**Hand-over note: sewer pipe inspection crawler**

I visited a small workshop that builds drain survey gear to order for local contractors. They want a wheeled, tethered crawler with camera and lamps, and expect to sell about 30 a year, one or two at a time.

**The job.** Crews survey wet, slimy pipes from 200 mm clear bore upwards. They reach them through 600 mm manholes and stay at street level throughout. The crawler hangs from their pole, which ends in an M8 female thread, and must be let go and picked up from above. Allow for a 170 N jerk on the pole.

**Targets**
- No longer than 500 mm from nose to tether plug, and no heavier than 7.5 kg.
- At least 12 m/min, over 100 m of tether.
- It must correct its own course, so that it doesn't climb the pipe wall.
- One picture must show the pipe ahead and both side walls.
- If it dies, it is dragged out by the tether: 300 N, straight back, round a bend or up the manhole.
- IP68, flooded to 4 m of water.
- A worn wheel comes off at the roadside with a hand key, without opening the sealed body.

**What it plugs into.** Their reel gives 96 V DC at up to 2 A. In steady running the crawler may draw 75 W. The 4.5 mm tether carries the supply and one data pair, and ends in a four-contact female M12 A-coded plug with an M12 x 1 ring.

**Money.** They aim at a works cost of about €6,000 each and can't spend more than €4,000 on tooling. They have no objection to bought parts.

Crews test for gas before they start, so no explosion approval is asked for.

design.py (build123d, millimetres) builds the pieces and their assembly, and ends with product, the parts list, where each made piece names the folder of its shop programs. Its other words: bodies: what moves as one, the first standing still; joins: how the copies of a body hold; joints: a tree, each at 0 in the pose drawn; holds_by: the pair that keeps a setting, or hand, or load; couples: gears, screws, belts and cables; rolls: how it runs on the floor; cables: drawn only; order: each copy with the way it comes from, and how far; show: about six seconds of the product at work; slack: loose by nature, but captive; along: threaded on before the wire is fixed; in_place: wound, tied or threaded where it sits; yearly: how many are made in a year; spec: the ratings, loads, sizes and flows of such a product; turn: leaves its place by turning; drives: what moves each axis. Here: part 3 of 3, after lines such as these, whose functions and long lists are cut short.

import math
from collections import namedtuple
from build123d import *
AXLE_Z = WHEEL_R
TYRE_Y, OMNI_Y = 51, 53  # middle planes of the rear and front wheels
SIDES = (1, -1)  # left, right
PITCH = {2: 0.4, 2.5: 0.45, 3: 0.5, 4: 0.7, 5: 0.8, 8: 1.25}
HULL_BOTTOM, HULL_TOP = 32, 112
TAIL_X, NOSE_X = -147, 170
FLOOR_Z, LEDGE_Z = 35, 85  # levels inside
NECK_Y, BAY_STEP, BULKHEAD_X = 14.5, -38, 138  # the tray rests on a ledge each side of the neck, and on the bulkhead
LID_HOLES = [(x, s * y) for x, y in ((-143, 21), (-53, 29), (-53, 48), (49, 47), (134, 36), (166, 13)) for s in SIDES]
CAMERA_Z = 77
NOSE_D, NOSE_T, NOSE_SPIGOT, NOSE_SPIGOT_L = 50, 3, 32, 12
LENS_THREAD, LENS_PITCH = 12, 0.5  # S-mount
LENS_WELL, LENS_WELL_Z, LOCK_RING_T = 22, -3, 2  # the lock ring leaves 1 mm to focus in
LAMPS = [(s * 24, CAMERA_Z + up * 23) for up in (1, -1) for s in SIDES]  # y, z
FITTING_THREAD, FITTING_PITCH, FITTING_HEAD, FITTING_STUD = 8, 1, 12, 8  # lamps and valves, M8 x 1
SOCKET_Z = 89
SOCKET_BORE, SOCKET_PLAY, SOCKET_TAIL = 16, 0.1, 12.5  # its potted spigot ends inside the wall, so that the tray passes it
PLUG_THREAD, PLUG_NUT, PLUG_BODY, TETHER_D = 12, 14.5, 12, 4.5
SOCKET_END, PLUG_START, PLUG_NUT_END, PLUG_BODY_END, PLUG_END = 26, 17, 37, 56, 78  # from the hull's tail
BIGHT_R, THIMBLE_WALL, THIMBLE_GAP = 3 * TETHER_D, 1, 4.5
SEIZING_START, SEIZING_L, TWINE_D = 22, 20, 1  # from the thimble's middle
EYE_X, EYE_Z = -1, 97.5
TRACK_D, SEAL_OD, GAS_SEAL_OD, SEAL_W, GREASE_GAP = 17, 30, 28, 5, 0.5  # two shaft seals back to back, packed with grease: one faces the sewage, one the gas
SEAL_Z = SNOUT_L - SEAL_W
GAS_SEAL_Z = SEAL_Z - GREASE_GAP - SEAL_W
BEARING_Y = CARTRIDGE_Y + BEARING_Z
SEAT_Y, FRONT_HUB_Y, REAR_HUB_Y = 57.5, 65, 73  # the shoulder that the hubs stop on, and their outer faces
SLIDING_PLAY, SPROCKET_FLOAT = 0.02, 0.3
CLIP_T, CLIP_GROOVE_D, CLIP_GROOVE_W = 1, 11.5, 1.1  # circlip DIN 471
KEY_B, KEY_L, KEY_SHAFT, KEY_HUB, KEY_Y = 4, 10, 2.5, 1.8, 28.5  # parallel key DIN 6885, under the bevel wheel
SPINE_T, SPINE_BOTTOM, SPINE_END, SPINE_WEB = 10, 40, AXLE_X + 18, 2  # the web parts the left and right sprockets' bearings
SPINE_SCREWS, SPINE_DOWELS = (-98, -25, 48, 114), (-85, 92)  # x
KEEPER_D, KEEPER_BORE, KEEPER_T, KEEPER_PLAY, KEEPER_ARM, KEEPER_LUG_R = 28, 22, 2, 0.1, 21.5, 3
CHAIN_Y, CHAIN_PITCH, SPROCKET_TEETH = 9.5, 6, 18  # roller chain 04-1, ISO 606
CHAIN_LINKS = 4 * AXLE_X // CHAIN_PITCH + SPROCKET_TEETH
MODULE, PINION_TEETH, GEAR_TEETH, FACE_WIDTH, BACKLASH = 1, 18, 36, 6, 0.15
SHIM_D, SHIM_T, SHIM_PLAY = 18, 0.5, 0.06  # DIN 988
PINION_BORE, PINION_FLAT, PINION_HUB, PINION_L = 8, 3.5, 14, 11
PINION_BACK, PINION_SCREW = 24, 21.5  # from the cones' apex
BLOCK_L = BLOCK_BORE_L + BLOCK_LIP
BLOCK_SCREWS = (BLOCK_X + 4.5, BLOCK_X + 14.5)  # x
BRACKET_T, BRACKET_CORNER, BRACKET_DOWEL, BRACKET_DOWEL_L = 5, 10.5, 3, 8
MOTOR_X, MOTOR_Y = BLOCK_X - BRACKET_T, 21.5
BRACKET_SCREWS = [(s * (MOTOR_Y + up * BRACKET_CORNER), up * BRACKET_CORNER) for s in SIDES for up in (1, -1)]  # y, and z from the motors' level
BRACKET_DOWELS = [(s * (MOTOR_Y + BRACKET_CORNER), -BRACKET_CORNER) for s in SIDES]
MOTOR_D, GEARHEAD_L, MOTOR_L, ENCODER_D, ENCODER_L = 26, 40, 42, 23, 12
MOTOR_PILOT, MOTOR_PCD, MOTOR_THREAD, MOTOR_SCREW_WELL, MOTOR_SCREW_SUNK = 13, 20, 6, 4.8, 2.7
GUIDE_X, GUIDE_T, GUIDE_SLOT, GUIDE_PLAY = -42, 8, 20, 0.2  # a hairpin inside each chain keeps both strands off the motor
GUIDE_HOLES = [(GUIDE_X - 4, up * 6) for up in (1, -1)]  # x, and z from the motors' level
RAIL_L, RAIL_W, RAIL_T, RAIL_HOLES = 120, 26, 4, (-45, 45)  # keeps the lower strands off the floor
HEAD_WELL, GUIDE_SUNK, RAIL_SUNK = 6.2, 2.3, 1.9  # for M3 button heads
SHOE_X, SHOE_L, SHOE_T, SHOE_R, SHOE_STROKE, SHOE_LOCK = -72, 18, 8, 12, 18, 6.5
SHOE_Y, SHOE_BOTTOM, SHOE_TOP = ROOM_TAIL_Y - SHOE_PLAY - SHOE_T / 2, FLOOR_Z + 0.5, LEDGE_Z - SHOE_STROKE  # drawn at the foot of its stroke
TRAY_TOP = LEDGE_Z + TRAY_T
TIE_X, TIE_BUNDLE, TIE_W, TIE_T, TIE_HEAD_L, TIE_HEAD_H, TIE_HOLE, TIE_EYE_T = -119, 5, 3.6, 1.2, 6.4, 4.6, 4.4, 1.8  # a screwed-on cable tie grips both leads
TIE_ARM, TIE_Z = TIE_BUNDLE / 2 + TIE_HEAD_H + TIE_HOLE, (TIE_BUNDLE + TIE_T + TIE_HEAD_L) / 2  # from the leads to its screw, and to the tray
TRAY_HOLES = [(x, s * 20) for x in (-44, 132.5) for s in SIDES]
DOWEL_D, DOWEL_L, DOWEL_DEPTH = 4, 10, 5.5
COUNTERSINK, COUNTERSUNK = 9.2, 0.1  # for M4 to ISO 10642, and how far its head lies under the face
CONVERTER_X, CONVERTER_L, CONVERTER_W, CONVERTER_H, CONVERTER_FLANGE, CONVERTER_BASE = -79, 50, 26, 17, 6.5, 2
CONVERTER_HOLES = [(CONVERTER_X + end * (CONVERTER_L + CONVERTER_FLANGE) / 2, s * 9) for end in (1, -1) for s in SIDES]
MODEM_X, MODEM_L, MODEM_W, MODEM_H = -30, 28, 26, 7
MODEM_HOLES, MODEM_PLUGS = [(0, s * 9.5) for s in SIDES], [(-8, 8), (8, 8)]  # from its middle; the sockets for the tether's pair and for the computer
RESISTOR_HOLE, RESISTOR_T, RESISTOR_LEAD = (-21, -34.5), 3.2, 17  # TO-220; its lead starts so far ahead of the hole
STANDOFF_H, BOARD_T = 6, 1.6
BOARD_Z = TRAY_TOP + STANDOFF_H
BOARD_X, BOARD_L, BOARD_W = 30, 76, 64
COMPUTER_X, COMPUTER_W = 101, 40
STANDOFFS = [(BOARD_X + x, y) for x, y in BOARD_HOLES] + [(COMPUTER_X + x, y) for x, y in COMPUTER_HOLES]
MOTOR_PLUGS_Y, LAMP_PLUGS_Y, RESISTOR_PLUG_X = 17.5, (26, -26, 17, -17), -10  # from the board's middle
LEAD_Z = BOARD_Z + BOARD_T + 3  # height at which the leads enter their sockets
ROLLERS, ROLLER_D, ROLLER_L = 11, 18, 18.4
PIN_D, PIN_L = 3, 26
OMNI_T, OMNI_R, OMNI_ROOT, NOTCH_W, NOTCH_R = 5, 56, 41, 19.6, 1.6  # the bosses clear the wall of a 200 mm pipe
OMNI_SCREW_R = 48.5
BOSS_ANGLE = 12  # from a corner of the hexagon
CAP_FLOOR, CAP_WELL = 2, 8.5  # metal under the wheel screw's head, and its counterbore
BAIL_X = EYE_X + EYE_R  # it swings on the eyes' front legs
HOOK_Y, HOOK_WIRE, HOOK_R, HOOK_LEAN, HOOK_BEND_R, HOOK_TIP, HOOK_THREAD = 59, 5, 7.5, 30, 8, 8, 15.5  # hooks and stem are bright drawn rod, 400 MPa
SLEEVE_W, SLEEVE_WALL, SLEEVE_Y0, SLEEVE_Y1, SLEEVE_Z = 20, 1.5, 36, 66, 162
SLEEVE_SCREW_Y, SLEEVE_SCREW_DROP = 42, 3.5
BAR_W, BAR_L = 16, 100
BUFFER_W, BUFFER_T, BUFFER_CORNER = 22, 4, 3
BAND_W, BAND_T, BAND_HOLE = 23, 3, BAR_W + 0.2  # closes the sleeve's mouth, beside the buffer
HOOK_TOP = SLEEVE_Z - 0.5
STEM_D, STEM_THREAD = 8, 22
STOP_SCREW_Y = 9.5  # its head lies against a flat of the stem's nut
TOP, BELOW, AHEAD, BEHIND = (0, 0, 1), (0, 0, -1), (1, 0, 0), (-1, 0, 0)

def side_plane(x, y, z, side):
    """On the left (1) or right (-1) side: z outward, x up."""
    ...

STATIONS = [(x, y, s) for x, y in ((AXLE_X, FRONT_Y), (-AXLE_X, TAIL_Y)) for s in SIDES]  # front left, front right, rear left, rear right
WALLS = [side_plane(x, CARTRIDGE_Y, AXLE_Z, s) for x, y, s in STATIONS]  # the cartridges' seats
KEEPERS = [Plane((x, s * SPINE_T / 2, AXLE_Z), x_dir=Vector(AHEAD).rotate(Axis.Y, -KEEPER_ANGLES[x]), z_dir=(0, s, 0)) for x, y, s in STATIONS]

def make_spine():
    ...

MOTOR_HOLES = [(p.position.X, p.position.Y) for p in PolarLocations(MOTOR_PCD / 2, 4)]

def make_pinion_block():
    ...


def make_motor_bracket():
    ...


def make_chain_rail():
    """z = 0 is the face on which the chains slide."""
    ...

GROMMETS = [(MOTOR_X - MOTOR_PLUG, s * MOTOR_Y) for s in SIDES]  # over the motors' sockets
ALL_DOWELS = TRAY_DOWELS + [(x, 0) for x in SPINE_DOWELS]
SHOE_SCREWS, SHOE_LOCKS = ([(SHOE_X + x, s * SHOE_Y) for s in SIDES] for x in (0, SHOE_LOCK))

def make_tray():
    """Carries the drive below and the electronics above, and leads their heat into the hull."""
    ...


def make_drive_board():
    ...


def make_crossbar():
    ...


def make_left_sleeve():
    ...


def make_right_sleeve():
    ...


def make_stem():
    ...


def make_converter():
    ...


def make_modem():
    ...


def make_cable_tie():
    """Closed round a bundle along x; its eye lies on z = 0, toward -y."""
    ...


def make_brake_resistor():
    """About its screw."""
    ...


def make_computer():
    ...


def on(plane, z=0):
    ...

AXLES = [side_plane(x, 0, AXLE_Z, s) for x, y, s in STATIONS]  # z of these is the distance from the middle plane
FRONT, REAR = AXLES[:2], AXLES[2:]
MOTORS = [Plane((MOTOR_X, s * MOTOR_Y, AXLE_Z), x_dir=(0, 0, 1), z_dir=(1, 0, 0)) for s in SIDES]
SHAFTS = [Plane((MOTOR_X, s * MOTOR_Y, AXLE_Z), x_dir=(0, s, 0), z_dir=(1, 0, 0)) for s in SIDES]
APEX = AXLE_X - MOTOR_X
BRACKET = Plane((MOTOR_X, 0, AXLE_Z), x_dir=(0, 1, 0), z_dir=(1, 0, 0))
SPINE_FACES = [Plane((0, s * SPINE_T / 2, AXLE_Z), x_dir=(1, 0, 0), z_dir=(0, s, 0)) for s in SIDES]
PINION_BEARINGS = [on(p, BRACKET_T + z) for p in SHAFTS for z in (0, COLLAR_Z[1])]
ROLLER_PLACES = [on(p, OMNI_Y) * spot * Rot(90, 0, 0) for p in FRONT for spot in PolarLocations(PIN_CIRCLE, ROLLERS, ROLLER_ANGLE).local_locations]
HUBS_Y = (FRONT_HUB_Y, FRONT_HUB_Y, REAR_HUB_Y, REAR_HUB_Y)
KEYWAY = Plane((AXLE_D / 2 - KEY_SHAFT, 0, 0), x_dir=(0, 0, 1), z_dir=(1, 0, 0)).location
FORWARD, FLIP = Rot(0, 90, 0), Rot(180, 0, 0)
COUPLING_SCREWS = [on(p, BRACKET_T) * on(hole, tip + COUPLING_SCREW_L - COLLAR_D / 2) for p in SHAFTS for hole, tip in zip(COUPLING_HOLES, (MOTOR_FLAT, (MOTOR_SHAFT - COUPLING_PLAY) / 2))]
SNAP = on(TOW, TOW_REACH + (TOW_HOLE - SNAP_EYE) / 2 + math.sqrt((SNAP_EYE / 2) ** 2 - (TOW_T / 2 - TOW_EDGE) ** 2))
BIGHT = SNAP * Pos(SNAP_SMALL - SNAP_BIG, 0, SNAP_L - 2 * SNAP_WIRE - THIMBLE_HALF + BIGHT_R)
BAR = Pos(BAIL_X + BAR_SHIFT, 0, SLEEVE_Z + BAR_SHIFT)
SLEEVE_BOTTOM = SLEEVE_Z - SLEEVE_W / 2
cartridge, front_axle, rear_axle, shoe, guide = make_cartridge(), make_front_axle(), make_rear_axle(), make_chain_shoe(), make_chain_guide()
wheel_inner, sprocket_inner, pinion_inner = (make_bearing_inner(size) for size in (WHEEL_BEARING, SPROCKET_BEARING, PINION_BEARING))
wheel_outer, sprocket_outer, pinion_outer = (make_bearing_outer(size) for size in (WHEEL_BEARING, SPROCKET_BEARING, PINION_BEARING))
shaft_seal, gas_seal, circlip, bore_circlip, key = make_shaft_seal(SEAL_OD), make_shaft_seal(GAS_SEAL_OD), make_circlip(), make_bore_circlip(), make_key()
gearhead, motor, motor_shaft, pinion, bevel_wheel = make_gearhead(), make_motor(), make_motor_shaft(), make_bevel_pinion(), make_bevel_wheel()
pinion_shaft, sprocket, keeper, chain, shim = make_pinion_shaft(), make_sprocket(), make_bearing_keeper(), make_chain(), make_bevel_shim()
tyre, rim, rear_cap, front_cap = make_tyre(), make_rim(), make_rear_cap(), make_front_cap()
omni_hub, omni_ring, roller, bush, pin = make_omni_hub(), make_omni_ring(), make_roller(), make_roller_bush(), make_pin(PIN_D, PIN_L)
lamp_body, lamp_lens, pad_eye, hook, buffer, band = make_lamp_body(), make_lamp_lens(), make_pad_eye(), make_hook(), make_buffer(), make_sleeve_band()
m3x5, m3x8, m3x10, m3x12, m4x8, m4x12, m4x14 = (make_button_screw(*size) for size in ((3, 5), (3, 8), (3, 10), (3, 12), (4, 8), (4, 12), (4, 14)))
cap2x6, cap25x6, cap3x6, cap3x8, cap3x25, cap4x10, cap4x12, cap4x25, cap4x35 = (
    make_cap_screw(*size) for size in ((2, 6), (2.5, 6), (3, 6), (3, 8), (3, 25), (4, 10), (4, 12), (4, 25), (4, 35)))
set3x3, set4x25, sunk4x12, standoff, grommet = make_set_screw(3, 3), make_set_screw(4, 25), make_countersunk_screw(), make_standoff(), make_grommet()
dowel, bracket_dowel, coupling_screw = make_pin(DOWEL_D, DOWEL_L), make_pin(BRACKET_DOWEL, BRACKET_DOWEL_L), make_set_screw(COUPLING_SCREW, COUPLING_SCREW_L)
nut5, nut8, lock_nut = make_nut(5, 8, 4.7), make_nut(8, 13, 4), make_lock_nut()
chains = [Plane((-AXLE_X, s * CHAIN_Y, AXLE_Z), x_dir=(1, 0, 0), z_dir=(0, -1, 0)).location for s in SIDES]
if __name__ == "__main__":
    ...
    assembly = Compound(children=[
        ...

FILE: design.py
        *[on(p, GAS_SEAL_Z + SEAL_W) * FLIP * gas_seal for p in WALLS],  # Gas seal
        *[on(p, SEAL_Z) * shaft_seal for p in WALLS],  # Shaft seal
        *[on(p) * front_axle for p in FRONT],  # Front axle
        *[on(p) * rear_axle for p in REAR],  # Rear axle
        *[on(p, BEARING_Y - CLIP_T) * circlip for p in REAR],  # Bearing circlip
        *[on(p, MOTOR_Y - CLIP_T) * circlip for p in FRONT],  # End circlip
        *[on(p, KEY_Y) * KEYWAY * key for p in FRONT],  # Front key
        *[on(p, MOTOR_Y) * FLIP * bevel_wheel for p in FRONT],  # Bevel wheel
        *[on(p, y) * shim for y in (BEARING_Y - SHIM_T, MOTOR_Y) for p in FRONT],  # Bevel shim
        make_spine(),  # Spine-1
        *[on(p, CHAIN_Y) * sprocket for p in AXLES],  # Sprocket
        *[on(p, SPINE_WEB / 2) * sprocket_outer for p in AXLES],  # Sprocket bearing outer ring
        *[on(p, SPINE_WEB / 2) * sprocket_inner for p in AXLES],  # Sprocket bearing inner ring
        *[on(p) * keeper for p in KEEPERS],  # Bearing keeper
        *[on(p, KEEPER_T) * Pos(KEEPER_ARM, 0) * cap25x6 for p in KEEPERS],  # Keeper screw
        *[place * chain for place in chains],  # Chain
        on(BRACKET) * make_motor_bracket(),  # Motor bracket-1
        on(BRACKET, BRACKET_T) * make_pinion_block(),  # Pinion block-1
        *[on(BRACKET, BRACKET_T + BLOCK_L) * Pos(x, y) * cap3x25 for x, y in BRACKET_SCREWS],  # Bracket screw
        *[on(BRACKET, BRACKET_T - BRACKET_DOWEL_L / 2) * Pos(x, y) * bracket_dowel for x, y in BRACKET_DOWELS],  # Bracket dowel
        *[Pos(x, 0, SPINE_BOTTOM) * FLIP * cap4x25 for x in BLOCK_SCREWS],  # Block screw
        *[on(p) * gearhead for p in MOTORS],  # Gearhead
        *[on(p) * motor for p in MOTORS],  # Motor
        *[on(p) * motor_shaft for p in SHAFTS],  # Motor shaft
        *[on(p, BRACKET_T - MOTOR_SCREW_SUNK) * Pos(x, y) * cap25x6 for p in MOTORS for x, y in MOTOR_HOLES],  # Motor screw
        *[on(p, BRACKET_T) * pinion_shaft for p in SHAFTS],  # Pinion shaft
        *[place * coupling_screw for place in COUPLING_SCREWS],  # Coupling screw
        *[place * pinion_outer for place in PINION_BEARINGS],  # Pinion bearing outer ring
        *[place * pinion_inner for place in PINION_BEARINGS],  # Pinion bearing inner ring
        *[on(p, APEX) * pinion for p in SHAFTS],  # Bevel pinion
        *[on(p, APEX - PINION_SCREW) * Pos(PINION_FLAT - SLIDING_PLAY / 2 + 3, 0) * FORWARD * set3x3 for p in SHAFTS],  # Pinion screw
        *[on(p) * guide for p in SPINE_FACES],  # Chain guide

        *[on(p, GUIDE_T - GUIDE_SUNK) * Pos(x, y) * m3x10 for p in SPINE_FACES for x, y in GUIDE_HOLES],  # Guide screw
        Pos(0, 0, SPINE_BOTTOM) * make_chain_rail(),  # Chain rail-1
        *[Pos(x, 0, SPINE_BOTTOM - RAIL_T + RAIL_SUNK) * FLIP * m3x8 for x in RAIL_HOLES],  # Rail screw
        *[Pos(SHOE_X, 0) * Rot(0, 0, angle) * shoe for angle in (0, 180)],  # Chain shoe
        *[Pos(x, y, TRAY_TOP) * cap4x35 for x, y in SHOE_SCREWS],  # Shoe screw
        *[Pos(x, y, SHOE_TOP + 25) * set4x25 for x, y in SHOE_LOCKS],  # Shoe lock screw
        Pos(0, 0, LEDGE_Z) * make_tray(),  # Tray-1
        *[Pos(x, y, LEDGE_Z - DOWEL_DEPTH) * dowel for x, y in ALL_DOWELS],  # Tray dowel
        *[Pos(x, 0, TRAY_TOP - COUNTERSUNK) * sunk4x12 for x in SPINE_SCREWS],  # Spine screw
        *[Pos(x, y, TRAY_TOP) * m4x12 for x, y in TRAY_HOLES],  # Tray screw
        *[Pos(x, y, LEDGE_Z) * grommet for x, y in GROMMETS],  # Grommet
        Pos(CONVERTER_X, 0, TRAY_TOP) * make_converter(),  # Converter-1
        *[Pos(x, y, TRAY_TOP + CONVERTER_BASE) * m3x8 for x, y in CONVERTER_HOLES],  # Converter screw
        Pos(MODEM_X, 0, TRAY_TOP) * make_modem(),  # Modem-1
        *[Pos(MODEM_X + x, y, TRAY_TOP + MODEM_H) * m3x12 for x, y in MODEM_HOLES],  # Modem screw
        Pos(TIE_X, 0, TRAY_TOP) * make_cable_tie(),  # Cable tie-1
        Pos(TIE_X, -TIE_ARM, TRAY_TOP + TIE_EYE_T) * m4x8,  # Tie screw-1
        Pos(*RESISTOR_HOLE, TRAY_TOP) * make_brake_resistor(),  # Brake resistor-1
        Pos(*RESISTOR_HOLE, TRAY_TOP + RESISTOR_T) * m3x8,  # Resistor screw-1
        *[Pos(x, y, TRAY_TOP) * standoff for x, y in STANDOFFS],  # Standoff
        Pos(BOARD_X, 0, BOARD_Z) * make_drive_board(),  # Drive board-1
        Pos(COMPUTER_X, 0, BOARD_Z) * make_computer(),  # Computer-1
        *[Pos(x, y, BOARD_Z + BOARD_T) * m3x5 for x, y in STANDOFFS],  # Board screw
        *[on(p, TYRE_Y) * rim for p in REAR],  # Rim
        *[on(p, TYRE_Y) * tyre for p in REAR],  # Tyre
        *[on(p, REAR_HUB_Y) * rear_cap for p in REAR],  # Rear cap
        *[on(p, OMNI_Y) * omni_hub for p in FRONT],  # Omni hub
        *[on(p, OMNI_Y) * omni_ring for p in FRONT],  # Omni ring
        *[on(p, OMNI_Y + OMNI_T) * spot * m3x10 for p in FRONT for spot in PolarLocations(OMNI_SCREW_R, ROLLERS, BOSS_ANGLE).local_locations],  # Omni screw
        *[place * roller for place in ROLLER_PLACES],  # Roller
        *[place * bush for place in ROLLER_PLACES],  # Roller bush
        *[place * Pos(0, 0, -PIN_L / 2) * pin for place in ROLLER_PLACES],  # Roller pin
        *[on(p, FRONT_HUB_Y) * front_cap for p in FRONT],  # Front cap
        *[on(p, y + CAP_FLOOR) * m4x8 for p, y in zip(AXLES, HUBS_Y)],  # Wheel screw
        BAR * make_crossbar(),  # Crossbar-1
        Pos(BAIL_X, 0, SLEEVE_Z) * make_left_sleeve(),  # Left sleeve-1
        Pos(BAIL_X, 0, SLEEVE_Z) * make_right_sleeve(),  # Right sleeve-1
        *[Pos(BAIL_X + SLEEVE_W / 2, s * SLEEVE_SCREW_Y, SLEEVE_Z - SLEEVE_SCREW_DROP) * FORWARD * cap4x12 for s in SIDES],  # Sleeve screw
        *[BAR * on(side_plane(0, SLEEVE_Y0 - BAND_T, 0, s)) * band for s in SIDES],  # Sleeve band
        *[BAR * on(side_plane(0, SLEEVE_Y0 - BAND_T - BUFFER_T, 0, s)) * buffer for s in SIDES],  # Buffer
        *[Pos(BAIL_X, s * HOOK_Y, HOOK_TOP) * hook for s in SIDES],  # Hook
        *[Pos(BAIL_X, s * HOOK_Y, SLEEVE_BOTTOM - 4.7) * nut5 for s in SIDES],  # Hook nut
        *[Pos(BAIL_X, s * HOOK_Y, SLEEVE_BOTTOM + SLEEVE_WALL) * lock_nut for s in SIDES],  # Hook lock nut
        BAR * Pos(0, 0, -BAR_W / 2) * make_stem(),  # Stem-1
        BAR * Pos(0, 0, BAR_W / 2) * nut8,  # Stem nut-1
        BAR * Pos(0, STOP_SCREW_Y, BAR_W / 2) * cap3x6,  # Stop screw-1
    ])


# ---------------------------------------------------------------- product

def copies(name, *numbers):
    return [f"{name}-{n}" for n in numbers]


def every(name, count, first=1):
    return copies(name, *range(first, first + count))


def put(names, way, travel):
    return {"put": [names] if isinstance(names, str) else names, "from": list(way), "travel": travel}


def thread(male, d, z0, z1, pitch=None, x=0, y=0):
    return {"male": male, "d": d, "pitch": pitch or PITCH[d], "from": [x, y, z0], "to": [x, y, z1]}


def made(folder, material, finish, **more):
    return {"folder": folder, "material": material, "finish": finish, **more}


def unit(name, material, finish, grams, **more):
    return {"bought": name, "material": material, "finish": finish, "grams": grams, **more}


def stainless(size):
    return {"bought": size, "material": "stainless steel 316", "finish": "stainless steel"}


def o_ring(size):
    return {"bought": f"ORING {size}", "material": "rubber NBR", "finish": "black rubber"}


ALU, BLACK = "aluminium 6061-T6", "#1e1f21 anodised aluminium"
GEAR_MOTOR = "planetary gear motor 26 mm, 24 V 23 W, 80:1, 78 rpm, 1.6 N m, 1.2 A, encoder"
CHAIN = f"roller chain 04-1, 6 x 2.8, simplex, straight plates, {CHAIN_LINKS} pitches, riveted endless"
LAMP = "sealed LED lamp M8 x 1, white, 24 V 1 W, IP68, with lead and a two-pin ZH plug that passes the thread"
LENS = "fisheye lens M12 x 0.5, 1.4 mm, 185 degrees"
PLUG = "circular cable plug M12 A, 4 female contacts, 250 V 4 A, IP68, potted on an aramid tether"
SNAP_HOOK = "snap hook DIN 5299 C 40 x 4, stainless, 45 kg"
CIRCLIP = "shaft circlip DIN 471 12 x 1, groove 11.5 x 1.1"
WHEELS = ("left front wheel", "right front wheel", "left rear wheel", "right rear wheel")
HANDS = ("left", "right")
AXLE_COPIES = ("Front axle-1", "Front axle-2", "Rear axle-1", "Rear axle-2")


def bearing(name, n):
    return [f"{name} outer ring-{n}", f"{name} inner ring-{n}"]


def wheel_body(n):
    """All that turns with stub axle n."""
    shared = [AXLE_COPIES[n - 1], *[f"{name}-{n}" for name in ("Bearing inner ring", "Sprocket", "Sprocket bearing inner ring", "Wheel screw")]]
    if n > 2:
        return shared + [f"{name}-{n - 2}" for name in ("Bearing circlip", "Rim", "Tyre", "Rear cap")]
    first = (n - 1) * ROLLERS + 1
    return (shared + [f"{name}-{n}" for name in ("Front key", "Bevel wheel", "End circlip", "Omni hub", "Omni ring", "Front cap")]
            + copies("Bevel shim", n, n + 2) + every("Omni screw", ROLLERS, first) + every("Roller pin", ROLLERS, first))


def axle_steps(n):
    """Axle unit n is built on the bench and plugs into the drive through the hull's bore; it comes out the same way, with the lid shut."""
    s = STATIONS[n - 1][2]
    out, inward = (0, s, 0), (0, -s, 0)
    return [{"group": f"axle {n}", "steps": [
        {"put": [f"Cartridge-{n}"]},
        {"group": f"shaft {n}", "steps": [{"put": [AXLE_COPIES[n - 1]]}, put(bearing("Bearing", n), inward, 50), *([put(f"Bearing circlip-{n - 2}", inward, 40)] if n > 2 else [])]},
        put(f"@shaft {n}", inward, 45), put(f"Bore circlip-{n}", inward, 40), put(f"Gas seal-{n}", out, 30), put(f"Shaft seal-{n}", out, 25),
        *([put(f"Bevel shim-{n}", inward, 40), put(f"Front key-{n}", TOP, 25), put(f"Bevel wheel-{n}", inward, 40),
           put(f"Bevel shim-{n + 2}", inward, 25), put(f"End circlip-{n}", inward, 25)] if n <= 2 else []),
        put(f"Cartridge O-ring-{n}", inward, 45)]},
        put(f"@axle {n}", out, 60), put(every("Cartridge screw", 4, 4 * n - 3), out, 20)]


def chain_steps(n):
    """Side n of the drive. The endless chain is laid round its sprockets on the bench, and the three go on from the side, past the pinion shaft's end."""
    s = SIDES[n - 1]
    out, inward = (0, s, 0), (0, -s, 0)
    return [put(f"Chain guide-{n}", BEHIND, 125), put(every("Guide screw", 2, 2 * n - 1), out, 15),
            {"group": f"chain {n}", "steps": [{"put": copies("Sprocket", n, n + 2)}, put(copies("Bearing keeper", n, n + 2), inward, 10),
                                              *[put(bearing("Sprocket bearing", k), inward, 10) for k in (n, n + 2)], {"put": [f"Chain-{n}"], "in_place": "wound"}]},
            {"put": [f"@chain {n}"], "path": [[0, s * 4.2, 0], [7, 0, 0], [0, s * 40, 0]]},
            {"put": copies("Keeper screw", n, n + 2), "path": [[0, s * 10, 0], [2, 0, 0], [0, s * 30, 0]]},
            {"group": f"pinion {n}", "steps": [{"put": [f"Bevel pinion-{n}"]}, put(f"Pinion screw-{n}", out, 10)]},
            {"put": [f"@pinion {n}"], "path": [[PINION_L + 0.5, 0, 0], [0, s * 30, 0]]}, put(f"Chain shoe-{n}", out, 25)]


def drive_steps():
    """The whole drive, with the tray and its electronics, is built and set on the bench, and lowered onto the hull's dowels."""
    motors = [{"put": ["Motor bracket-1"]}, *[put([f"Gearhead-{n}", f"Motor-{n}", f"Motor shaft-{n}"], BEHIND, 20) for n in (1, 2)], put(every("Motor screw", 8), AHEAD, 20)]
    shafts = [step for n in (1, 2) for step in (
        {"group": f"pinion shaft {n}", "steps": [{"put": [f"Pinion shaft-{n}"]}, put(bearing("Pinion bearing", 2 * n - 1), BEHIND, 12), put(bearing("Pinion bearing", 2 * n), AHEAD, 20)]},
        put(f"@pinion shaft {n}", BEHIND, 35))]
    return [{"group": "drive", "steps": [
        {"put": ["Spine-1"]}, put(copies("Tray dowel", 3, 4), TOP, 10),
        {"group": "block", "steps": [{"put": ["Pinion block-1"]}, put(every("Bracket dowel", 2), BEHIND, 10), *shafts,
                                     {"group": "motors", "steps": motors}, put("@motors", BEHIND, 20), put(every("Bracket screw", 4), AHEAD, 30),
                                     *[put(f"Coupling screw-{k}", Plane(place).z_dir, 15) for k, place in enumerate(COUPLING_SCREWS, 1)]]},
        put("@block", TOP, 45), put(every("Block screw", 2), BELOW, 30), *chain_steps(1), *chain_steps(2),
        put("Chain rail-1", BELOW, 10), put(every("Rail screw", 2), BELOW, 12),
        put("Tray-1", TOP, 10), put(every("Spine screw", len(SPINE_SCREWS)), TOP, 15), put(every("Grommet", 2), TOP, 10),
        put(every("Shoe screw", 2), TOP, 40), put(every("Shoe lock screw", 2), TOP, 30),
        put(["Converter-1", "Modem-1", "Brake resistor-1", "Cable tie-1"], TOP, 10),
        put([*every("Converter screw", 4), *every("Modem screw", 2), "Resistor screw-1", "Tie screw-1"], TOP, 25), put(every("Standoff", 8), TOP, 10),
        put(["Drive board-1", "Computer-1"], TOP, 25), put(every("Board screw", 8), TOP, 25)]},
        put(every("Tray dowel", 2), TOP, 40), put("@drive", TOP, 80), put(every("Tray screw", 4), TOP, 40)]


def wheel_steps(n):
    s = STATIONS[n - 1][2]
    out, inward, first = (0, s, 0), (0, -s, 0), (n - 1) * ROLLERS + 1
    if n > 2:
        built, cap = [{"group": f"wheel {n}", "steps": [{"put": [f"Rim-{n - 2}"]},  # the rubber is moulded onto the rim, not pushed on
                                                        put(f"Tyre-{n - 2}", out, 45)]}], f"Rear cap-{n - 2}"
    else:
        rollers = range(first, first + ROLLERS)
        built, cap = [{"group": f"roller {k}", "steps": [{"put": [f"Roller bush-{k}"]},  # the rubber is moulded onto the bush, not pushed on
                                                          *[put(f"{name}-{k}", Plane(ROLLER_PLACES[k - 1]).z_dir, 30) for name in ("Roller", "Roller pin")]]}
                      for k in rollers], f"Front cap-{n}"
        built.append({"group": f"wheel {n}", "steps": [{"put": [f"Omni ring-{n}"]}, *[put(f"@roller {k}", out, 20) for k in rollers],
                                                       put(f"Omni hub-{n}", out, 20), put(every("Omni screw", ROLLERS, first), out, 15)]})
    return built + [put(f"@wheel {n}", out, 50), put(cap, out, 15), put(f"Wheel screw-{n}", out, 20)]


def lead(d, finish, *points):
    return {"d": d, "finish": finish, "through": [["hull", list(at), list(way)] for at, way in points]}


BOARD_REAR, BOARD_FRONT = BOARD_X - BOARD_L / 2, BOARD_X + BOARD_L / 2
LAMP_TAIL = NOSE_X - FITTING_STUD + 2
UNDER_LID = HULL_TOP - 2.5
LINE_PLUG, ETHERNET_PLUG = ((MODEM_X + x, y, TRAY_TOP + MODEM_H - 4) for x, y in MODEM_PLUGS)
BIGHT_X, _, BIGHT_Z = BIGHT.position


def bight():
    """The tether's way through the seizing, round the thimble and back."""
    seizing = [BIGHT_X - SEIZING_START - SEIZING_L, BIGHT_X - SEIZING_START]
    turns = [math.radians(angle) for angle in range(0, 181, 45)]
    return [*[((x, TETHER_D / 2, BIGHT_Z), AHEAD) for x in seizing],
            *[((BIGHT_X + BIGHT_R * math.sin(a), BIGHT_R * math.cos(a), BIGHT_Z), (math.cos(a), -math.sin(a), 0)) for a in turns],
            *[((x, -TETHER_D / 2, BIGHT_Z), BEHIND) for x in reversed(seizing)]]


product = {
    "name": "Sewer pipe inspection crawler",
    "yearly": 30,
    "pieces": {
        "Hull": made("hull", ALU, BLACK),
        "Lid": made("lid", ALU, "#4d5b7a anodised aluminium"),
        "Bumper": made("bumper", "acetal (POM)", "black plastic"),
        "Tow lug": made("tow_lug", "stainless steel 316", "stainless steel"),
        "Nose housing": made("nose_housing", ALU, BLACK),
        "Clamp ring": made("clamp_ring", ALU, BLACK),
        "Cartridge": made("cartridge", ALU, BLACK),
        "Front axle": made("front_axle", "stainless steel 420", "stainless steel"),
        "Rear axle": made("rear_axle", "stainless steel 420", "stainless steel"),
        "Spine": made("spine", ALU, "aluminium"),
        "Sprocket": made("sprocket", "steel C45", "blackened steel"),
        "Bearing keeper": made("bearing_keeper", ALU, "aluminium"),
        "Pinion block": made("pinion_block", ALU, "aluminium"),
        "Pinion shaft": made("pinion_shaft", "steel C45", "blackened steel"),
        "Motor bracket": made("motor_bracket", ALU, "aluminium"),
        "Chain shoe": made("chain_shoe", "acetal (POM)", "white plastic"),
        "Chain guide": made("chain_guide", "acetal (POM)", "white plastic"),
        "Chain rail": made("chain_rail", "acetal (POM)", "white plastic"),
        "Tray": made("tray", ALU, "aluminium"),
        "Drive board": made("drive_board", "FR4", "green plastic"),
        "Rim": made("rim", ALU, BLACK),
        "Tyre": made("tyre", "rubber NBR", "black rubber"),
        "Rear cap": made("rear_cap", ALU, BLACK),
        "Front cap": made("front_cap", ALU, BLACK),
        "Omni hub": made("omni_hub", ALU, "#aeb0a4 anodised aluminium"),
        "Omni ring": made("omni_ring", ALU, "#aeb0a4 anodised aluminium"),
        "Roller": made("roller", "rubber NBR", "black rubber"),
        "Roller bush": made("roller_bush", "brass C360", "brass"),
        "Crossbar": made("crossbar", "aluminium 6063-T6", "aluminium", threads=[thread(False, STEM_D, BAR_W / 2, -BAR_W / 2)]),
        "Left sleeve": made("left_sleeve", "aluminium 6063-T6", "aluminium"),
        "Right sleeve": made("right_sleeve", "aluminium 6063-T6", "aluminium"),
        "Buffer": made("buffer", "rubber NBR", "black rubber"),
        "Sleeve band": made("sleeve_band", "aluminium 5052-H32", "aluminium"),
        "Hook": made("hook", "stainless steel 304", "stainless steel", threads=[thread(True, HOOK_WIRE, 0, -HOOK_THREAD)]),
        "Stem": made("stem", "stainless steel 304", "stainless steel", threads=[thread(True, 8, 0, STEM_THREAD)]),
        "Gearhead": unit(GEAR_MOTOR, "steel", "steel", 125, threads=[thread(False, 2.5, 0, -MOTOR_THREAD, None, x, y) for x, y in MOTOR_HOLES]),
        "Motor": unit(GEAR_MOTOR, "steel", "blackened steel", 128),
        "Motor shaft": unit(GEAR_MOTOR, "steel C45", "steel", 4),
        "Bevel pinion": unit("straight bevel gear, module 1, 18 teeth, bore 8 with a flat, hardened", "steel C45", "blackened steel", 11,
                             threads=[{"male": False, "d": 3, "pitch": 0.5, "from": [PINION_HUB / 2, 0, -PINION_SCREW], "to": [PINION_FLAT, 0, -PINION_SCREW]}]),
        "Bevel wheel": unit("straight bevel gear, module 1, 36 teeth, bore 12, keyway 4, hardened", "steel C45", "blackened steel", 41),
        "Bevel shim": unit("shim ring 12 x 18 x 0.5, steel, DIN 988", "steel strip, cold rolled", "steel", 0.555),
        "Chain": unit(CHAIN, "steel", "grey steel", 63),
        **{f"{name} {ring} ring": {"bought": f"BEARING {size}"} for name, size in (("Bearing", 6001), ("Sprocket bearing", 6803), ("Pinion bearing", 6900)) for ring in ("outer", "inner")},
        "Shaft seal": unit("rotary shaft seal 17 x 30 x 5, type AS, fkm, stainless spring", "rubber FKM", "black rubber", 5),
        "Gas seal": unit("rotary shaft seal 17 x 28 x 5, pressure type for 3 bar, with dust lip, fkm", "rubber FKM", "black rubber", 4),
        "Bearing circlip": unit(CIRCLIP, "spring steel", "blackened spring steel", 0.5),
        "End circlip": unit(CIRCLIP, "spring steel", "blackened spring steel", 0.5),
        "Bore circlip": unit("bore circlip DIN 472 28 x 1.2, groove 29.4 x 1.3", "spring steel", "blackened spring steel", 1.8),
        "Front key": unit("parallel key DIN6885 A 4 x 4 x 10, steel C45", "steel C45", "bright steel", 1.1),
        "Brake resistor": unit("power resistor 33 ohm 30 W, TO-220 with insulated back, with lead and a two-pin PH plug", "ceramic and resin", "black plastic", 3),
        "Converter": unit("potted DC/DC converter module, 43 to 160 V in, 24 V 4 A out, isolated, fused, with aluminium base", "aluminium and resin", "grey plastic", 70),
        "Modem": unit("potted single-pair Ethernet modem module, 10BASE-T1L, isolated, 5 V 0.6 W", "FR4 and resin", "black plastic", 8),
        "Cable tie": unit("screw-mount tie for a 5 mm bundle of leads, nylon strap 3.6 wide, eye for M4", "PA66", "natural white nylon", 0.8),
        "Computer": unit("video encoder computer module 40 x 40, Ethernet, 5 V 2 W", "FR4", "green plastic", 18),
        "Camera board": unit("board camera, 5 megapixel image sensor, 3.3 V 0.4 W", "FR4", "green plastic", 3),
        "Lens barrel": unit(LENS, "aluminium", BLACK, 5, threads=[thread(True, LENS_THREAD, 0, -9, LENS_PITCH)]),
        "Lens glass": unit(LENS, "glass", "clear", 1),
        "Lens lock ring": unit("lock ring M12 x 0.5, 21 x 2, slotted", "aluminium", BLACK, 1.2, threads=[thread(False, LENS_THREAD, 0, LOCK_RING_T, LENS_PITCH)]),
        "Dome": unit("optical camera dome 28 mm with flange, toughened glass", "glass", "clear", 9),
        "Lamp body": unit(LAMP, "stainless steel 316", "stainless steel", 5, threads=[thread(True, FITTING_THREAD, 0, -FITTING_STUD, FITTING_PITCH)]),
        "LED lens": unit(LAMP, "glass", "clear", 0.3),
        "Fill valve": unit("gas fill valve M8 x 1 with a 0.5 mm orifice and sealed cap", "brass, nickel plated", "nickel", 6, threads=[thread(True, FITTING_THREAD, 0, -FITTING_STUD, FITTING_PITCH)]),
        "Relief valve": unit("submersible pressure relief valve M8 x 1, opens at 0.7 bar, 30 l/min at 1 bar", "stainless steel 316", "stainless steel", 9,
                             threads=[thread(True, FITTING_THREAD, 0, -FITTING_STUD, FITTING_PITCH)]),
        "Desiccant": unit("silica gel desiccant cartridge 36 x 16 x 10, with M3 insert", "PP", "orange plastic", 5, threads=[thread(False, 3, 0, -7)]),
        "Tether socket": unit("circular connector M12 A, 4 pins, square flange 26 mm, 250 V 4 A, IP68, with leads and plugs that pass its hole", "stainless steel 316", "stainless steel", 38,
                              threads=[thread(True, PLUG_THREAD, PLUG_START - 3, SOCKET_END, 1)]),
        "Plug ring": unit(PLUG, "stainless steel 316", "stainless steel", 14, threads=[thread(False, PLUG_THREAD, PLUG_START, SOCKET_END, 1)]),
        "Plug body": unit(PLUG, "stainless steel 316", "grey steel", 16),
        "Plug sleeve": unit(PLUG, "TPU", "dark grey plastic", 1),
        "Snap hook": unit(SNAP_HOOK, "stainless steel 316", "stainless steel", 7),
        "Snap hook gate": unit(SNAP_HOOK, "stainless steel 316", "stainless steel", 2),
        "Tether thimble": unit("open round rope thimble 20 mm, for 4.5 mm line, stainless", "stainless steel 316", "stainless steel", 4.5),
        "Tether seizing": unit("whipping twine 1 mm, waxed polyester, 20 turns", "polyester cord", "black plastic", 0.6, flexible=True),
        "Pad eye": unit("diamond pad eye 46 x 20, 4 mm loop, stainless", "stainless steel 316", "stainless steel", 11),
        "Standoff": unit("male-female hexagon standoff M3 x 6 + 6, 5.5 across flats, brass", "brass", "brass", 1.41, threads=[thread(True, 3, -0.75, -6), thread(False, 3, STANDOFF_H, 1.5)]),
        "Grommet": unit("split snap-in grommet for a 12 mm hole, bore 9.5, 3 mm panel, nylon", "PA6", "black plastic", 0.4, flexible=True),
        "Lid O-ring": unit("O-ring 226 x 2, nitrile", "rubber NBR", "black rubber", 3),
        "Cartridge O-ring": o_ring("35x2"), "Nose O-ring": o_ring("29x2"), "Dome O-ring": o_ring("29x1.5"),
        "Socket O-ring": o_ring("18x1.5"), "Lamp O-ring": o_ring("8x1"), "Valve O-ring": o_ring("8x1"),
        **{name: stainless("ISO7380 M3x10") for name in ("Lid screw", "Desiccant screw", "Omni screw")},
        **{name: stainless("ISO7380 M3x8") for name in ("Converter screw", "Resistor screw", "Rail screw")},
        **{name: stainless("ISO7380 M4x8") for name in ("Eye screw", "Wheel screw", "Tie screw")},
        "Guide screw": stainless("ISO7380 M3x10"), "Tray screw": stainless("ISO7380 M4x12"), "Bumper screw": stainless("ISO7380 M4x14"), "Spine screw": stainless("ISO10642 M4x12"),
        "Bracket screw": stainless("ISO4762 M3x25"), "Block screw": stainless("ISO4762 M4x25"), "Shoe screw": stainless("ISO4762 M4x35"), "Shoe lock screw": stainless("ISO4026 M4x25"),
        "Nose screw": stainless("ISO7380 M3x12"), "Board screw": stainless("ISO7380 M3x5"), "Camera screw": stainless("ISO4762 M2x6"),
        "Motor screw": stainless("ISO4762 M2.5x6"), "Cartridge screw": stainless("ISO4762 M3x8"), "Pinion screw": {"bought": "ISO4026 M3x3"},
        "Keeper screw": stainless("ISO4762 M2.5x6"), "Socket screw": stainless("ISO4762 M3x8"), "Coupling screw": {"bought": "ISO4026 M4x5"},
        "Lug screw": stainless("ISO4762 M4x10"), "Modem screw": stainless("ISO7380 M3x12"),
        "Sleeve screw": stainless("ISO4762 M4x12"), "Stop screw": stainless("ISO4762 M3x6"),
        "Hook nut": stainless("ISO4032 M5"), "Hook lock nut": stainless("ISO7040 M5"), "Stem nut": stainless("ISO4035 M8"), "Valve nut": stainless("ISO4035 M8x1"),
        "Bonded seal": unit("bonded seal M3, 3.6 x 7.5 x 1, stainless with nitrile lip", "stainless steel 316", "stainless steel", 0.2),
        "Roller pin": stainless("ISO2338 3x26"), "Bracket dowel": stainless("ISO2338 3x8"), "Tray dowel": stainless("ISO2338 4x10"),
    },
    "bodies": {
        "hull": ["Hull-1"],
        **{name: wheel_body(n) for n, name in enumerate(WHEELS, 1)},
        **{f"{hand} motor": [f"{name}-{n}" for name in ("Motor shaft", "Pinion shaft", "Bevel pinion", "Pinion screw")] + every("Pinion bearing inner ring", 2, 2 * n - 1)
           + every("Coupling screw", 2, 2 * n - 1) for n, hand in enumerate(HANDS, 1)},
        **{f"roller {k}": [f"Roller-{k}", f"Roller bush-{k}"] for k in range(1, 2 * ROLLERS + 1)},
        "bail": ["Crossbar-1", "Left sleeve-1", "Right sleeve-1", "Stem-1", "Stem nut-1", "Stop screw-1",
                 *[copy for name in ("Sleeve screw", "Sleeve band", "Buffer", "Hook", "Hook nut", "Hook lock nut") for copy in every(name, 2)]],
    },
    "joins": [
        *[join for n, axle in enumerate(AXLE_COPIES, 1) for join in (
            [f"Bearing inner ring-{n}", axle, "press"], [f"Sprocket bearing inner ring-{n}", f"Sprocket-{n}", "press"],
            [f"Pinion bearing inner ring-{n}", f"Pinion shaft-{(n + 1) // 2}", "press"], [f"Bore circlip-{n}", f"Cartridge-{n}", "snap"])],
        *[[f"{seal}-{n}", f"Cartridge-{n}", "press"] for n in range(1, 5) for seal in ("Shaft seal", "Gas seal")],  # their rubber cases are 0.2 over the bores, but drawn to size
        *[[f"Roller-{k}", f"Roller bush-{k}", "overmould"] for k in range(1, 2 * ROLLERS + 1)],
        *[join for n in (1, 2) for join in (
            [f"End circlip-{n}", f"Front axle-{n}", "snap"], [f"Bearing circlip-{n}", f"Rear axle-{n}", "snap"], [f"Tyre-{n}", f"Rim-{n}", "overmould"], [f"Buffer-{n}", "Crossbar-1", "glue"],
            [f"Bracket dowel-{n}", "Pinion block-1", "press"], [f"Tray dowel-{n}", "Hull-1", "press"], [f"Tray dowel-{n + 2}", "Spine-1", "press"], [f"Grommet-{n}", "Tray-1", "snap"])],
        *[[fitting, "Hull-1", "glue"] for fitting in (*every("Lamp body", 4), "Relief valve-1")],  # threadlocker
        ["Snap hook-1", "Tow lug-1", "linked"], ["Tether thimble-1", "Snap hook-1", "linked"],
    ],
    "joints": [
        *[{"name": name, "type": "hinge", "on": "hull", "moves": name, "at": [x, s * y, AXLE_Z], "axis": [0, 1, 0]} for name, (x, y, s) in zip(WHEELS, STATIONS)],
        *[{"name": f"{hand} motor", "type": "hinge", "on": "hull", "moves": f"{hand} motor", "at": list(p.origin), "axis": [1, 0, 0]} for hand, p in zip(HANDS, MOTORS)],
        *[{"name": f"roller {k}", "type": "hinge", "on": WHEELS[(k - 1) // ROLLERS], "moves": f"roller {k}", "at": list(place.position), "axis": list(Plane(place).z_dir)}
          for k, place in enumerate(ROLLER_PLACES, 1)],
        # the bail is the head of the lowering pole, which holds it up: its open hooks are taken out of the eyes before a run, and it isn't captive
        {"name": "bail", "type": "hinge", "on": "hull", "moves": "bail", "at": [BAIL_X, 0, EYE_Z], "axis": [0, 1, 0], "slack": True, "holds_by": "hand"},
    ],
    "couples": [couple for n, (hand, s) in enumerate(zip(HANDS, SIDES), 1) for couple in (
        {"follows": f"{hand} motor", "drive": f"{hand} front wheel", "ratio": s * GEAR_TEETH / PINION_TEETH, "between": [f"Bevel pinion-{n}", f"Bevel wheel-{n}"]},
        {"follows": f"{hand} rear wheel", "drive": f"{hand} front wheel", "between": [f"Sprocket-{n}", f"Sprocket-{n + 2}"], "belt": f"Chain-{n}"})],
    # 1.6 N m at 78 rpm through the 2:1 bevel pair; the bridges' current limit sets the peak
    "drives": [{"joint": f"{hand} front wheel", "by": [f"Gearhead-{n}", f"Motor shaft-{n}"], "rated": 2.5, "peak": 4, "speed": 234} for n, hand in enumerate(HANDS, 1)],
    "rolls": {"along": [1, 0, 0], "wheels": [[WHEELS[0], *every("Roller", ROLLERS)], [WHEELS[1], *every("Roller", ROLLERS, ROLLERS + 1)], [WHEELS[2], "Tyre-1"], [WHEELS[3], "Tyre-2"]]},

    # Rails
    #   96 V DC 2 A, isolated from earth and hull: reel (fuse, insulation monitor, and latching stop button, which cuts this rail) > tether > Tether socket > Converter
    #       The tether has two 0.5 mm2 cores and one AWG 28 pair, a bundle of 3 mm under 0.75 of aramid and polyurethane: 7.8 ohm over 100 m, 8.7 warm.
    #   24 V 4 A: Converter, which limits its own current > drive board J1 (two 3 A contacts a pole), fuse F1 3.5 A, reverse diode D1 > both bridges, the lamps and
    #       the 5 V regulator; 2.8 A rated, 3.6 A for the seconds of a peak. D2 clips spikes
    #   Towed, the motors give back up to 12 W: from 27.5 V comparator U8, which lives on that same rail, switches the Brake resistor on (Q2, J9; 23 W)
    #   5 V 1 A: U1 > Computer by J4, which feeds the Camera board and the Modem, 0.6 A in all;  3.3 V 0.1 A: U2 > controller, encoders, pressure and slope sensors
    # Loads and inputs
    #   left motor, 1.2 A rated, 1.6 A limit: bridge U4, J2; its encoder: controller U3, the same six-core lead
    #   right motor: bridge U5, J3, likewise. The bridges short the motors to brake; U3's firmware, which isn't part of this design, must stop both 0.5 s after the link fails
    #   four lamps, 42 mA each: a 125 mA fuse each (F2 to F5), J5 to J8, switch Q1;  pressure sensor U6 and slope sensor U7: on the board, I2C
    #   link: the tether's pair (10BASE-T1L, 10 Mbit/s) > Tether socket > Modem > Computer;  video, 6 Mbit/s: Camera board > Computer;  commands: Computer > J4, serial
    "cables": [
        lead(TETHER_D, "#e8c81e plastic", ((TAIL_X - PLUG_BODY_END, 0, SOCKET_Z), BEHIND), ((TAIL_X - PLUG_END, 0, SOCKET_Z), BEHIND), ((-288, 0, 102), BEHIND),
             ((-320, 0, 74), BELOW), ((-288, TETHER_D / 2, BIGHT_Z), AHEAD), *bight(), ((-345, -25, TETHER_D / 2), BEHIND), ((-410, -25, TETHER_D / 2), BEHIND)),
        lead(3, "red plastic", ((TAIL_X + SOCKET_TAIL, -1, SOCKET_Z), AHEAD), ((TIE_X, -1, TRAY_TOP + TIE_Z), AHEAD), ((CONVERTER_X - CONVERTER_L / 2 + 3, 0, LEAD_Z), AHEAD)),
        lead(3, "red plastic", ((CONVERTER_X + CONVERTER_L / 2 - 3, 0, LEAD_Z), AHEAD), ((BOARD_REAR + 2, 0, LEAD_Z), AHEAD)),
        lead(2, "blue plastic", ((TAIL_X + SOCKET_TAIL, 1.5, SOCKET_Z), AHEAD), ((TIE_X, 1.5, TRAY_TOP + TIE_Z), AHEAD),
             *[((CONVERTER_X + end * (CONVERTER_L / 2 - 2), 5, UNDER_LID), AHEAD) for end in (-1, 1)], (LINE_PLUG, BELOW)),
        lead(2.5, "blue plastic", (ETHERNET_PLUG, TOP), ((BOARD_REAR, 9, UNDER_LID), AHEAD), ((54, 9, UNDER_LID), AHEAD), ((COMPUTER_X - 17, 9, LEAD_Z), AHEAD)),
        *[lead(3, "grey plastic", ((x, y, AXLE_Z + ENCODER_D / 2), TOP), ((x, y, TRAY_TOP - 1), TOP), ((BOARD_REAR + 2, math.copysign(MOTOR_PLUGS_Y, y), LEAD_Z), AHEAD))
          for x, y in GROMMETS],
        lead(2, "red plastic", ((RESISTOR_HOLE[0] + RESISTOR_LEAD, RESISTOR_HOLE[1], TRAY_TOP + RESISTOR_T / 2), AHEAD), ((BOARD_X + RESISTOR_PLUG_X - 7, -BOARD_W / 2 - 5, LEAD_Z), AHEAD),
             ((BOARD_X + RESISTOR_PLUG_X, 2 - BOARD_W / 2, LEAD_Z), (0, 1, 0))),
        lead(3, "grey plastic", ((BOARD_FRONT - 2, 0, LEAD_Z), AHEAD), ((COMPUTER_X - 17, 0, LEAD_Z), AHEAD)),
        lead(2.5, "black plastic", ((COMPUTER_X + 17, 0, LEAD_Z), AHEAD), ((BULKHEAD_X + 3, 0, TRAY_TOP), BELOW), ((NOSE_X - NOSE_SPIGOT_L - BOARD_T - 2, 0, CAMERA_Z), AHEAD)),
        *[lead(2, "white plastic", ((BOARD_FRONT - 2, plug, LEAD_Z), AHEAD), ((90, math.copysign(abs(plug) / 3 + 18, y), LEAD_Z), AHEAD),
               ((118, math.copysign(abs(plug) / 3 + 17, y), LEAD_Z), AHEAD),
               *[((BULKHEAD_X + 5, math.copysign(21, y), level), BELOW) for level in (TRAY_TOP - 1, z + 10) if z < CAMERA_Z], ((154, y, z), AHEAD), ((LAMP_TAIL, y, z), AHEAD))
          for plug, (y, z) in zip(LAMP_PLUGS_Y, LAMPS)],
    ],
    # Wheel, omni, pinion, coupling, keeper, motor, bracket, block, socket and lug screws go in with medium threadlocker, which "joins" doesn't list
    "order": [
        {"put": ["Hull-1"]},
        *drive_steps(),
        *[step for n in range(1, 5) for step in axle_steps(n)],
        {"group": "socket", "steps": [{"put": ["Tether socket-1"]}, put("Socket O-ring-1", AHEAD, 22)]}, put("@socket", BEHIND, 25), put(every("Socket screw", 4), BEHIND, 35),
        {"group": "relief", "steps": [{"put": ["Relief valve-1"]}, put("Valve O-ring-2", AHEAD, 12)]}, put("@relief", BEHIND, 40),
        put("Tow lug-1", BEHIND, 30), put(every("Lug screw", 2), BEHIND, 35),
        *[step for n, s in enumerate(SIDES, 1) for step in (put(f"Pad eye-{n}", (0, s, 0), 10), put(every("Eye screw", 2, 2 * n - 1), (0, s, 0), 20))],
        put("Bumper-1", TOP, 80), put(every("Bumper screw", 2), TOP, 80),
        *[step for n in range(1, 5) for step in (
            {"group": f"lamp {n}", "steps": [{"put": [f"Lamp body-{n}", f"LED lens-{n}"]}, put(f"Lamp O-ring-{n}", BEHIND, 12)]}, put(f"@lamp {n}", AHEAD, 60))],
        {"group": "camera", "steps": [{"put": ["Nose housing-1"]}, put("Camera board-1", BEHIND, 10), put(every("Camera screw", 2), BEHIND, 12),
                                      {"group": "lens", "steps": [{"put": ["Lens barrel-1", "Lens glass-1"]}, put("Lens lock ring-1", BEHIND, 10)]},
                                      put("@lens", AHEAD, 15), put("Nose O-ring-1", BEHIND, 16), put("Dome O-ring-1", AHEAD, 15)]},
        put("@camera", AHEAD, 70), put("Dome-1", AHEAD, 50), put("Clamp ring-1", AHEAD, 50), put(every("Nose screw", 4), AHEAD, 60),
        {"group": "lid", "steps": [
            {"put": ["Lid-1"]}, {"group": "valve", "steps": [{"put": ["Fill valve-1"]}, put("Valve O-ring-1", BELOW, 12)]}, put("@valve", TOP, 15), put("Valve nut-1", BELOW, 12),
            put("Desiccant-1", BELOW, 10), put("Bonded seal-1", TOP, 10), put("Desiccant screw-1", TOP, 15)]},
        put("Lid O-ring-1", TOP, 10), put("@lid", TOP, 20), put(every("Lid screw", len(LID_HOLES)), TOP, 15),
        *[step for n in range(1, 5) for step in wheel_steps(n)],
        put(["Plug ring-1", "Plug body-1", "Plug sleeve-1"], BEHIND, 15),
        {"put": ["Snap hook-1", "Snap hook gate-1"], "in_place": "opened"},
        {**put("Tether thimble-1", BEHIND, 15), "turn": {"at": list(BIGHT.position), "axis": list(TOP), "angle": 180}}, {"put": ["Tether seizing-1"], "in_place": "wound"},
        {"group": "bail", "steps": [
            {"put": ["Crossbar-1"]}, {"group": "stem", "steps": [{"put": ["Stem-1"]}, put("Stem nut-1", BELOW, 30)]}, put("@stem", TOP, 30), put("Stop screw-1", TOP, 10),
            *[step for n, (hand, s) in enumerate(zip(HANDS, SIDES), 1) for step in (
                put(f"Buffer-{n}", (0, s, 0), 25), put(f"Sleeve band-{n}", (0, s, 0), 25),
                {"group": f"hook {n}", "steps": [{"put": [f"Hook-{n}"]}, put(f"Hook nut-{n}", TOP, 15), put(f"{hand.title()} sleeve-1", TOP, 12),
                                                 {"put": [f"Hook lock nut-{n}"], "path": [[0, 0, 8.5], [0, s * 20, 0]]}]},
                put(f"@hook {n}", (0, s, 0), 20), put(f"Sleeve screw-{n}", AHEAD, 15))]]},
        {"put": ["@bail"], "path": [[2.5, 0, -12], [3, 0, -4], [14, 0, 0], [0, 0, 60]]},
    ],
    "show": [
        {"light": True, "move": {"bail": -20}, "seconds": 0.7},
        {"move": {"roll": 380}, "seconds": 2.2, "steady": True},
        {"move": {"roll": 300}, "seconds": 0.8},
        {"move": {"roll": 0}, "seconds": 1.6, "steady": True},
        {"move": {"bail": 0}, "seconds": 0.7},
    ],
    "spec": {"grams": 6500,
             "volts": 96, "watts": 75, "ip": 68,
             "loads": [{"in": "Hull-1", "bar": 1},  # dry nitrogen: 0.5 in use, and this when overfilled against the relief valve
                       *[{"on": f"Pad eye-{n}", "newtons": 160, "way": [0, 0, 1]} for n in (1, 2)],  # five times its weight on the two eyes
                       {"on": "Stem-1", "newtons": 170, "way": [0, 0, 1]},
                       *[{"on": "Tow lug-1", "newtons": 300, "way": way, "at": list(SNAP.position)} for way in (BEHIND, (0, 1, 0), TOP)],  # towed back, round a bend, up the manhole
                       {"on": "Plug body-1", "newtons": 300, "way": [-1, 0, 0]}]},  # a straight pull, should the snap hook be left off
}
